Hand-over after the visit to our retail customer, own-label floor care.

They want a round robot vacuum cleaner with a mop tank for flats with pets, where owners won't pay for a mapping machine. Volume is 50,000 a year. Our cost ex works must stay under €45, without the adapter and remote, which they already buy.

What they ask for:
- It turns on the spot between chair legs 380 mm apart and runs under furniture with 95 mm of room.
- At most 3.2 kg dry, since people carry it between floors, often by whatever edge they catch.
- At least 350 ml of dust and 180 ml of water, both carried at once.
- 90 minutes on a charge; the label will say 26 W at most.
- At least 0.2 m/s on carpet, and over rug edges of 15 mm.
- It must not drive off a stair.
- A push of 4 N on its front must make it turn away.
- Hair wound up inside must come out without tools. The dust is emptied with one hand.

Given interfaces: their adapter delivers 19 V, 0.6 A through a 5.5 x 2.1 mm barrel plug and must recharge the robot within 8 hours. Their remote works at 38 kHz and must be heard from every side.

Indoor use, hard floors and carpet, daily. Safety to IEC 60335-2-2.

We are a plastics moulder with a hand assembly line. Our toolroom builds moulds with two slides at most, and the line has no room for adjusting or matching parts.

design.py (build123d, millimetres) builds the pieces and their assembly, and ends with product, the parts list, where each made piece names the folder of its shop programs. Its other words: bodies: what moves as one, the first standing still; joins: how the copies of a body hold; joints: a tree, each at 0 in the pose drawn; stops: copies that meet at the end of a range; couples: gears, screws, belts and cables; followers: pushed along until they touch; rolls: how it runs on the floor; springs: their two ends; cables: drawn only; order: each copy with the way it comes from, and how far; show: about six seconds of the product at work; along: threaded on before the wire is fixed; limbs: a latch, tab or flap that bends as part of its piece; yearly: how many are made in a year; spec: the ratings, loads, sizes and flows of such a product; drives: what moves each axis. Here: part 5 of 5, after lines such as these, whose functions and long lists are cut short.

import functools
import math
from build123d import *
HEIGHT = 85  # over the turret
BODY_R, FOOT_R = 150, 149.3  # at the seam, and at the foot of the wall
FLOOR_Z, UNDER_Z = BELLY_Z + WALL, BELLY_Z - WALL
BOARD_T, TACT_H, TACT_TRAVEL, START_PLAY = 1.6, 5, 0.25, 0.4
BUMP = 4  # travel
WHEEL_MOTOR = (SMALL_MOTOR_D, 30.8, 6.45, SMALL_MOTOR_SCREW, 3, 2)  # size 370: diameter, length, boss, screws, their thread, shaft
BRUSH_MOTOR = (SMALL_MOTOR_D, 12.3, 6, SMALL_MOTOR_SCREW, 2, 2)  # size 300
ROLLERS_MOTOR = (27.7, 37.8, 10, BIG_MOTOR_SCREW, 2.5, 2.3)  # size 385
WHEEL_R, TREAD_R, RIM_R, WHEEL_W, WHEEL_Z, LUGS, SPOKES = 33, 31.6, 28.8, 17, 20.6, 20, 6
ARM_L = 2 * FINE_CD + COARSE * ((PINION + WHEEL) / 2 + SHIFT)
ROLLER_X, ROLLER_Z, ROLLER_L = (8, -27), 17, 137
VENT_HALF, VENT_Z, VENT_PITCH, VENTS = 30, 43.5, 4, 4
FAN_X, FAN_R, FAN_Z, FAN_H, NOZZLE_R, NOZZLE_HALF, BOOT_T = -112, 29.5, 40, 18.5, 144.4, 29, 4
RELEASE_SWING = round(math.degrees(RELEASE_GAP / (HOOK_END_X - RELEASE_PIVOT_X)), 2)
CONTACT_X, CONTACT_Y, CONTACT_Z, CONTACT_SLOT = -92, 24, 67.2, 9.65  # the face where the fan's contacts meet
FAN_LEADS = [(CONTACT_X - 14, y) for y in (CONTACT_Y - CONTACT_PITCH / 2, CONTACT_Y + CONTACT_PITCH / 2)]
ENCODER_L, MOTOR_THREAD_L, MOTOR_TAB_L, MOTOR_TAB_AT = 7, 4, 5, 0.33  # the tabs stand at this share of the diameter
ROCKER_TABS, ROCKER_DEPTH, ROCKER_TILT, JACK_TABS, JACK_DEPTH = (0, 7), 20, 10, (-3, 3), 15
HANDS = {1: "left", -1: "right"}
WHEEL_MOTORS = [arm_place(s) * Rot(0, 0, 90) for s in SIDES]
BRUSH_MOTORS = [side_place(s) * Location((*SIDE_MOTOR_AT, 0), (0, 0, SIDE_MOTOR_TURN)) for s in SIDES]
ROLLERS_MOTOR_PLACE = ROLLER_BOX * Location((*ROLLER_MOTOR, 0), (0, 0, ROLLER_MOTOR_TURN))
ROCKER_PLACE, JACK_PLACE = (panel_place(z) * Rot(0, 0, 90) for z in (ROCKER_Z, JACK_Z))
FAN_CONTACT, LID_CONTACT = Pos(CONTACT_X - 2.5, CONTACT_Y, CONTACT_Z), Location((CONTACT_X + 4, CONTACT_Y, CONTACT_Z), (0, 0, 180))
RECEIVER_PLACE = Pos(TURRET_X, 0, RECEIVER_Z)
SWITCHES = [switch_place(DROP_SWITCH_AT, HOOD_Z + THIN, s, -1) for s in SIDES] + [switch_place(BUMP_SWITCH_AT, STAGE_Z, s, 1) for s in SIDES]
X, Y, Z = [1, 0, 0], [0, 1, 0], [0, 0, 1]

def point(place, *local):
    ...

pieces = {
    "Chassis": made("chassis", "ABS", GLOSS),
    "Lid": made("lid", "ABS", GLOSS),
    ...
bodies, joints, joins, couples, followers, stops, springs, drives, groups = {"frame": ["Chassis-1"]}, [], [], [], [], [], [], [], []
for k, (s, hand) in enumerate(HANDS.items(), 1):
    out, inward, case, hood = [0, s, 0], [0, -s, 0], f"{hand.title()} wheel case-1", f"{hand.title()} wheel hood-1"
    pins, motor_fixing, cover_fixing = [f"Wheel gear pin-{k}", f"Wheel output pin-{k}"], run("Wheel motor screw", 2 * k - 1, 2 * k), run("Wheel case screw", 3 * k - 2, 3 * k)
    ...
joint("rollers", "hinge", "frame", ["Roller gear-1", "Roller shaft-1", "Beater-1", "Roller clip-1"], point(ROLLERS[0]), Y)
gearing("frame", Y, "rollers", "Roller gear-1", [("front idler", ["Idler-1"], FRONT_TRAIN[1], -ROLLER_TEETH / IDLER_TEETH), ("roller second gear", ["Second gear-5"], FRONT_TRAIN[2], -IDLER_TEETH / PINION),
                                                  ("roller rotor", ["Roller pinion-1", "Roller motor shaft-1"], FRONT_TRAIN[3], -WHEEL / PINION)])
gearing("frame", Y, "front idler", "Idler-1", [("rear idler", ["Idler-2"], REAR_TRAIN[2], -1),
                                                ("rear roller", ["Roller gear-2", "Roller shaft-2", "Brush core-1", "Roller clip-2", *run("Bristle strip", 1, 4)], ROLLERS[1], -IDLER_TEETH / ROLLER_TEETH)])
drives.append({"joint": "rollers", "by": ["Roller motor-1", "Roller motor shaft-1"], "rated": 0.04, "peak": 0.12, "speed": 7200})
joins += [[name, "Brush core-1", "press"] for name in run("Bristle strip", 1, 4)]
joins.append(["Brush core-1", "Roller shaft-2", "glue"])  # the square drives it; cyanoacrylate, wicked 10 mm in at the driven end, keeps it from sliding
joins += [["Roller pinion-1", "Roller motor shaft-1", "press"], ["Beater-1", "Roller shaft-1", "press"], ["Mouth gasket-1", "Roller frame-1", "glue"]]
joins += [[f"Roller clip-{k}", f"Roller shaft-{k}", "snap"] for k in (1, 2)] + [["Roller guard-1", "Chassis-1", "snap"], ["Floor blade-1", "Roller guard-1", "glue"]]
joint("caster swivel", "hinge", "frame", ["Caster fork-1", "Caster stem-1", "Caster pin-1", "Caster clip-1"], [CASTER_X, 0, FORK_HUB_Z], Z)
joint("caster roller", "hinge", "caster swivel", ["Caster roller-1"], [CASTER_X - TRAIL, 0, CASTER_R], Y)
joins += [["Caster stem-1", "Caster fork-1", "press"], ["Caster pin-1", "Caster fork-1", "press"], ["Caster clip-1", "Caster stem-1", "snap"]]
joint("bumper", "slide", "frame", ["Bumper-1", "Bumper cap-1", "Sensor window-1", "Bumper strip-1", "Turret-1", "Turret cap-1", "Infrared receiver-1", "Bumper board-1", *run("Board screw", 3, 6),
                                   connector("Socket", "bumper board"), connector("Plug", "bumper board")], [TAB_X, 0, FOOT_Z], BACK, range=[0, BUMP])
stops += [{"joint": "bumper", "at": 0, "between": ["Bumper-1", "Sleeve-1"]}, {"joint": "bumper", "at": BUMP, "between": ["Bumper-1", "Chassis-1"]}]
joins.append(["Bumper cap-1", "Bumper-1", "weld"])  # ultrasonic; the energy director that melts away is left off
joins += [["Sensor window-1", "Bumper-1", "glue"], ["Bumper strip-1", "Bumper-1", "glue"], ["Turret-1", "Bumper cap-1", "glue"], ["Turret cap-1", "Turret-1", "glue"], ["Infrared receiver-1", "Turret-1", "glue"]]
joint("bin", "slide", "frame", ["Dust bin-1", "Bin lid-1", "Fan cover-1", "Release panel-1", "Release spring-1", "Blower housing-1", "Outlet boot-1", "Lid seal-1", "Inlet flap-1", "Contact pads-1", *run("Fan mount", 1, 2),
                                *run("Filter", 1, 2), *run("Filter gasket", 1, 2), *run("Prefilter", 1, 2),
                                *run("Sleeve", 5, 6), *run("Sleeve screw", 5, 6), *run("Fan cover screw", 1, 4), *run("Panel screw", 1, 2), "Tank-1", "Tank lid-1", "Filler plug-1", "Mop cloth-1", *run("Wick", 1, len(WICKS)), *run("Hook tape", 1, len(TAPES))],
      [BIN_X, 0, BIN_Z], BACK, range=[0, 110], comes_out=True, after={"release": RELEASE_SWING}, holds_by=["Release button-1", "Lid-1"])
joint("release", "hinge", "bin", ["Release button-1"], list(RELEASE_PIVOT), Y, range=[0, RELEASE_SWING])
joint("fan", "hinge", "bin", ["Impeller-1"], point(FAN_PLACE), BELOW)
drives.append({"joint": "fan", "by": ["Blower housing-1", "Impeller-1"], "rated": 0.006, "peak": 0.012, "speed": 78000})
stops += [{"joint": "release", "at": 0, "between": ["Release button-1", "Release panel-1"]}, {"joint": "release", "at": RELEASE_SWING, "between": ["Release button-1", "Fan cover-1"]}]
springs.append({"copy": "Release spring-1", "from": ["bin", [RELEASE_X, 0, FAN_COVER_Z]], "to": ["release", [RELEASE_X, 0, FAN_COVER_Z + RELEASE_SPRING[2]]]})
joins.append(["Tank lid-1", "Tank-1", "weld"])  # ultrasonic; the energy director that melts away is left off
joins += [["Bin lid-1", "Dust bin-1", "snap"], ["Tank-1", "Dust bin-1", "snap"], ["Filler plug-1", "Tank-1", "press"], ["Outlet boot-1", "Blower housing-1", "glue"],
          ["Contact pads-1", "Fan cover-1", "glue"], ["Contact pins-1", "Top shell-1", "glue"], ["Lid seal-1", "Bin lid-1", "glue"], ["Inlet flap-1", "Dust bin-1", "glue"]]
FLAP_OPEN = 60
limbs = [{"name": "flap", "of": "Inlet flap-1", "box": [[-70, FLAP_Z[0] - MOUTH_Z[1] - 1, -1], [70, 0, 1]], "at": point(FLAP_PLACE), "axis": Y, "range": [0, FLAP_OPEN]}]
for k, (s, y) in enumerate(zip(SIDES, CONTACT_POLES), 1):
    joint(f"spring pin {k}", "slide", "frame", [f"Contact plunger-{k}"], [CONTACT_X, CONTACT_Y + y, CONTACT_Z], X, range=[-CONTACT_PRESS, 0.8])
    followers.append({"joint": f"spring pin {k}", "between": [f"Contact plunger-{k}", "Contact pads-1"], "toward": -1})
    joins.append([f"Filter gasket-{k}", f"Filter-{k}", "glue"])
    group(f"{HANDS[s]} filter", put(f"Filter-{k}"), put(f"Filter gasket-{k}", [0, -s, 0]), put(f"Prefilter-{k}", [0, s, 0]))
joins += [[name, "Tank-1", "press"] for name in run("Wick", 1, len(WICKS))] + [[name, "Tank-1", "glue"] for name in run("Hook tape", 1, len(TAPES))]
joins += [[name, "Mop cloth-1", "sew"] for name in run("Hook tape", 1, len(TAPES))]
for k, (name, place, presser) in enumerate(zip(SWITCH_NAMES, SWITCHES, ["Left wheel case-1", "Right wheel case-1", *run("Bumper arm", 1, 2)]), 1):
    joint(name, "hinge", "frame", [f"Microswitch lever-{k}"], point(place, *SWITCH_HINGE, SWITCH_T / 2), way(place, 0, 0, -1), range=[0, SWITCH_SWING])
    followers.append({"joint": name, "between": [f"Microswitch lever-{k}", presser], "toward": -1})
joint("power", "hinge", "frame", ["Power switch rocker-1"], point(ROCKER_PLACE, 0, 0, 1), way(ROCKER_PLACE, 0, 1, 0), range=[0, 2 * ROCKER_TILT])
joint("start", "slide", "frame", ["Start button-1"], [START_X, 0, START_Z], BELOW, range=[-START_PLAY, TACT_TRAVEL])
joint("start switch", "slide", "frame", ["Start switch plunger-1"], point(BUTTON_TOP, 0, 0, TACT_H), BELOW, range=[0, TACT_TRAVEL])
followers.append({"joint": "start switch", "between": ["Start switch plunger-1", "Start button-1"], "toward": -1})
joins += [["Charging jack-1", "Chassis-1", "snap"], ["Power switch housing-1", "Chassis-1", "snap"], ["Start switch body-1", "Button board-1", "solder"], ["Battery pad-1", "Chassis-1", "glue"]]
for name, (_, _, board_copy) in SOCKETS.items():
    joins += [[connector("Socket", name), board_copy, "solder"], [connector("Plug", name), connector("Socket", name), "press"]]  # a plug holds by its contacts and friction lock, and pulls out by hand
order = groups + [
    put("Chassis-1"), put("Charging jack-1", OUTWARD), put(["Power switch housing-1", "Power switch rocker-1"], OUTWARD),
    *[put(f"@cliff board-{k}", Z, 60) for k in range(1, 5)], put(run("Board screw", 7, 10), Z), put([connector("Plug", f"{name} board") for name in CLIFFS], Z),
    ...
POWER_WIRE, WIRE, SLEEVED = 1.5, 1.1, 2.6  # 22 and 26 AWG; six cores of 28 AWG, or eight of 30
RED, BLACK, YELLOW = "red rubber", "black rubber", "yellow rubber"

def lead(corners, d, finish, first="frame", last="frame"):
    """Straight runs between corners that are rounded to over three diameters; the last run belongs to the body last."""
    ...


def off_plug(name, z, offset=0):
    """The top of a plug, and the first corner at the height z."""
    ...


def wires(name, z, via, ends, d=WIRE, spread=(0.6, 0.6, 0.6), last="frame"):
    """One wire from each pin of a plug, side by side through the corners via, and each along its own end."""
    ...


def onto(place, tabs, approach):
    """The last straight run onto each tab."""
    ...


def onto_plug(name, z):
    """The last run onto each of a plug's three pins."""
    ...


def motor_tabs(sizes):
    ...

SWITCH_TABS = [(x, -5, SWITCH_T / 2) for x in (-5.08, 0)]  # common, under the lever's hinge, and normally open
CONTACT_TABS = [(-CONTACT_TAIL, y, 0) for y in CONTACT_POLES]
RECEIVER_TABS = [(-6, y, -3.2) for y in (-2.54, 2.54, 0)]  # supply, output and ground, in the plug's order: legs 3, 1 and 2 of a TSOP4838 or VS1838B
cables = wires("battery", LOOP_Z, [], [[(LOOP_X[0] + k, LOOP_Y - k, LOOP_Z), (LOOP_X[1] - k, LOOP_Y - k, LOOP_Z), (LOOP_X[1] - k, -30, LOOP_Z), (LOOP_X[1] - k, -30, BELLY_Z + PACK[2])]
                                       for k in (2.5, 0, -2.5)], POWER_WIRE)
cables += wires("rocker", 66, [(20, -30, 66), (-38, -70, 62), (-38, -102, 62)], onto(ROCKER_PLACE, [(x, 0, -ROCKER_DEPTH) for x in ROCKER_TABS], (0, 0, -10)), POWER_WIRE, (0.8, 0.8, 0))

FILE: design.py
cables += wires("jack", 68, [(20, -24, 68), (-32, -64, 67), (-32, -104, 67)], onto(JACK_PLACE, [(x, 0, -JACK_DEPTH) for x in JACK_TABS], (0, 0, -5)))
cables += wires("rollers", 66, [(27, 19, 66)], onto(ROLLERS_MOTOR_PLACE, motor_tabs(ROLLERS_MOTOR), (0, 0, -9)), POWER_WIRE, (0, 0.8, 0))
cables += [lead([point(FAN_CONTACT, *tab), (*hole, CONTACT_Z), (*hole, FAN_Z + FAN_H)], WIRE, colour, "bin", "bin") for tab, hole, colour in zip(CONTACT_TABS, FAN_LEADS, (RED, BLACK))]
# the leads of top shell and bumper hang in loops, so that their plugs can be gripped above the hatches
cables += wires("fan", 66, [(27, 11, 66), (22, 11, 54), (8, 11, 54), (-20, 12, 60)], onto(LID_CONTACT, CONTACT_TABS[::-1], (-50, 0, 0)), spread=(0, 0.7, 0))
cables += wires("button", 66, [(28, 0, 66), (24, 0, 48)], onto_plug("button board", 48), spread=(0, 1, 0))
cables.append(lead(off_plug("bumper", 69) + [(113.5, 0, 69), (113.5, 0, 52), (130, 3, 52), (130, 3, 69)] + off_plug("bumper board", 69)[::-1], SLEEVED, BLACK, last="bumper"))
cables += wires("turret", 70, [(100, -7.5, 70), (108, -7.5, 69), (110, -7.5, 52), (126, -7.5, 52)], onto(RECEIVER_PLACE, RECEIVER_TABS, (0, 0, -15)), spread=(0, -0.7, 0), last="bumper")
for k, (s, hand) in enumerate(HANDS.items()):
    tail = point(WHEEL_MOTORS[k], 0, 0, -WHEEL_MOTOR[1] - ENCODER_L)
    cables.append(lead(off_plug(f"{hand} wheel", 68) + [(20.5, s * 45, 68), (20.5, s * 44, 40), (ARM_L, s * 43.5, WHEEL_R), tail], SLEEVED, BLACK, last=f"{hand} arm"))
    tabs = [point(BRUSH_MOTORS[k], x, y, z + 1) for x, y, z in motor_tabs(BRUSH_MOTOR)[::s]]  # plus and minus change places, so that the brushes turn toward each other
    cables += wires(f"{hand} brush", 64, [(89, s * 64, 64)], [[(x - 2, y - s * 7, z), (x, y, z)] for x, y, z in tabs], spread=(s, 0, 0))
    cables += wires(f"{hand} drop switch", 67, [(72, s * 76, 67), (72, s * 110.5, 67), (30, s * 111, 67)], onto(SWITCHES[k], SWITCH_TABS, (0, -6, 0)), spread=(0, 0, 0.6))
    cables += wires(f"{hand} bump switch", 64, [(108, s * 32, 64), (114, s * 37, 50)], onto(SWITCHES[k + 2], SWITCH_TABS, (0, -6, 0)), spread=(0, 0.6, 0))
    cables += [lead(off_plug(f"{hand} front cliff", 65 + 1.4 * n, 2 * n) + off_plug(f"{hand} front cliff board", 65 + 1.4 * n, 2 * n)[::-1], WIRE, colour) for n, colour in zip((-1, 0, 1), (RED, YELLOW, BLACK))]
    cables += wires(f"{hand} side cliff", 66, [(77, s * 82, 66), (78, s * 97, 46), (78, s * 117, 44)], onto_plug(f"{hand} side cliff board", 44), spread=(0.6 * s, 0, 0))

WORK = {"rollers": 2880, "left brush": 720, "right brush": 720, "fan": 7200}

product = {
    "name": "Robot vacuum cleaner with mop",
    "yearly": 50000,
    "pieces": pieces, "bodies": bodies, "joins": joins, "joints": joints, "stops": stops, "couples": couples, "followers": followers, "springs": springs, "limbs": limbs,
    "drives": drives,
    "rolls": {"along": X, "wheels": [["left wheel", "Tyre-1"], ["right wheel", "Tyre-2"], ["caster roller", "Caster roller-1"]]},
    # Rails: the pack gives 14.4 V (12 to 16.8) and 20 to 24 W at work, through a 3 A slow-blow fuse and the rocker, which cuts all drives.
    #   With a shunt in the pack's line the controller measures its power, and holds it to 24 W by slowing the blower.
    #   The 12 V motors are pulsed down from it. All stalled at once they would draw 5.5 A; the controller finds each stall, by encoder or shunt, and cuts it off within a second.
    #   The jack gives 19 V 0.6 A to the charger chip, which holds 0.5 A and 16.8 V by itself. The main board makes 3.3 V 0.25 A for logic, sensors and infrared lamps.
    # Wheel motors: an H-bridge each, limited to 1 A; with their Hall encoders on the six-core leads "left wheel" and "right wheel".
    # Roller motor: low-side MOSFET, diode and shunt, cut off at 2 A; lead "rollers". Brush motors: a MOSFET, diode and shunt each, cut off at 0.2 A; leads "left brush", "right brush".
    # Blower: a step-down stage of MOSFET, diode, choke and capacitor, 0.85 A, which slows it by a lower, smooth voltage, since its driver can't run on pulses; lead "fan" to the spring pins, and from the pads on the bin to its own driver.
    # Drop and bump switches and the start button: inputs with pull-ups, each on its own lead. Cliff boards and the bumper's five eyes: analogue inputs,
    #   leads "... cliff" and "bumper". Turret receiver: a timer input, lead "turret". The pack's thermistor: the charger and an analogue input, the middle wire of "battery".
    "cables": cables,
    "order": order,
    "show": [
        {"move": {"power": 2 * ROCKER_TILT}, "seconds": 0.4},
        {"move": {"start": TACT_TRAVEL}, "light": True, "seconds": 0.3},
        {"move": {"start": 0, "flap": FLAP_OPEN}, "seconds": 0.2},
        {"move": {"roll": 400, **WORK}, "seconds": 2.5, "steady": True},
        {"move": {"bumper": BUMP}, "seconds": 0.3},
        {"move": {"bumper": 0, "roll": 200, **{name: 1.5 * turns for name, turns in WORK.items()}}, "seconds": 1.3, "steady": True},
        {"move": {"flap": 0, "release": RELEASE_SWING}, "seconds": 0.3},
        {"move": {"bin": 110}, "seconds": 1},
    ],
    "spec": {"size": [None, None, HEIGHT], "grams": 2750, "volts": 14.4, "watts": 26, "run_hours": 1.5,
             "flows": [{"of": "air", "in": [sum(ROLLER_X) / 2, 0, UNDER_Z], "out": [1 - FOOT_R, 10, VENT_Z + VENT_PITCH], "open": {"flap": FLAP_OPEN}, "bore": 1.5}]},
}
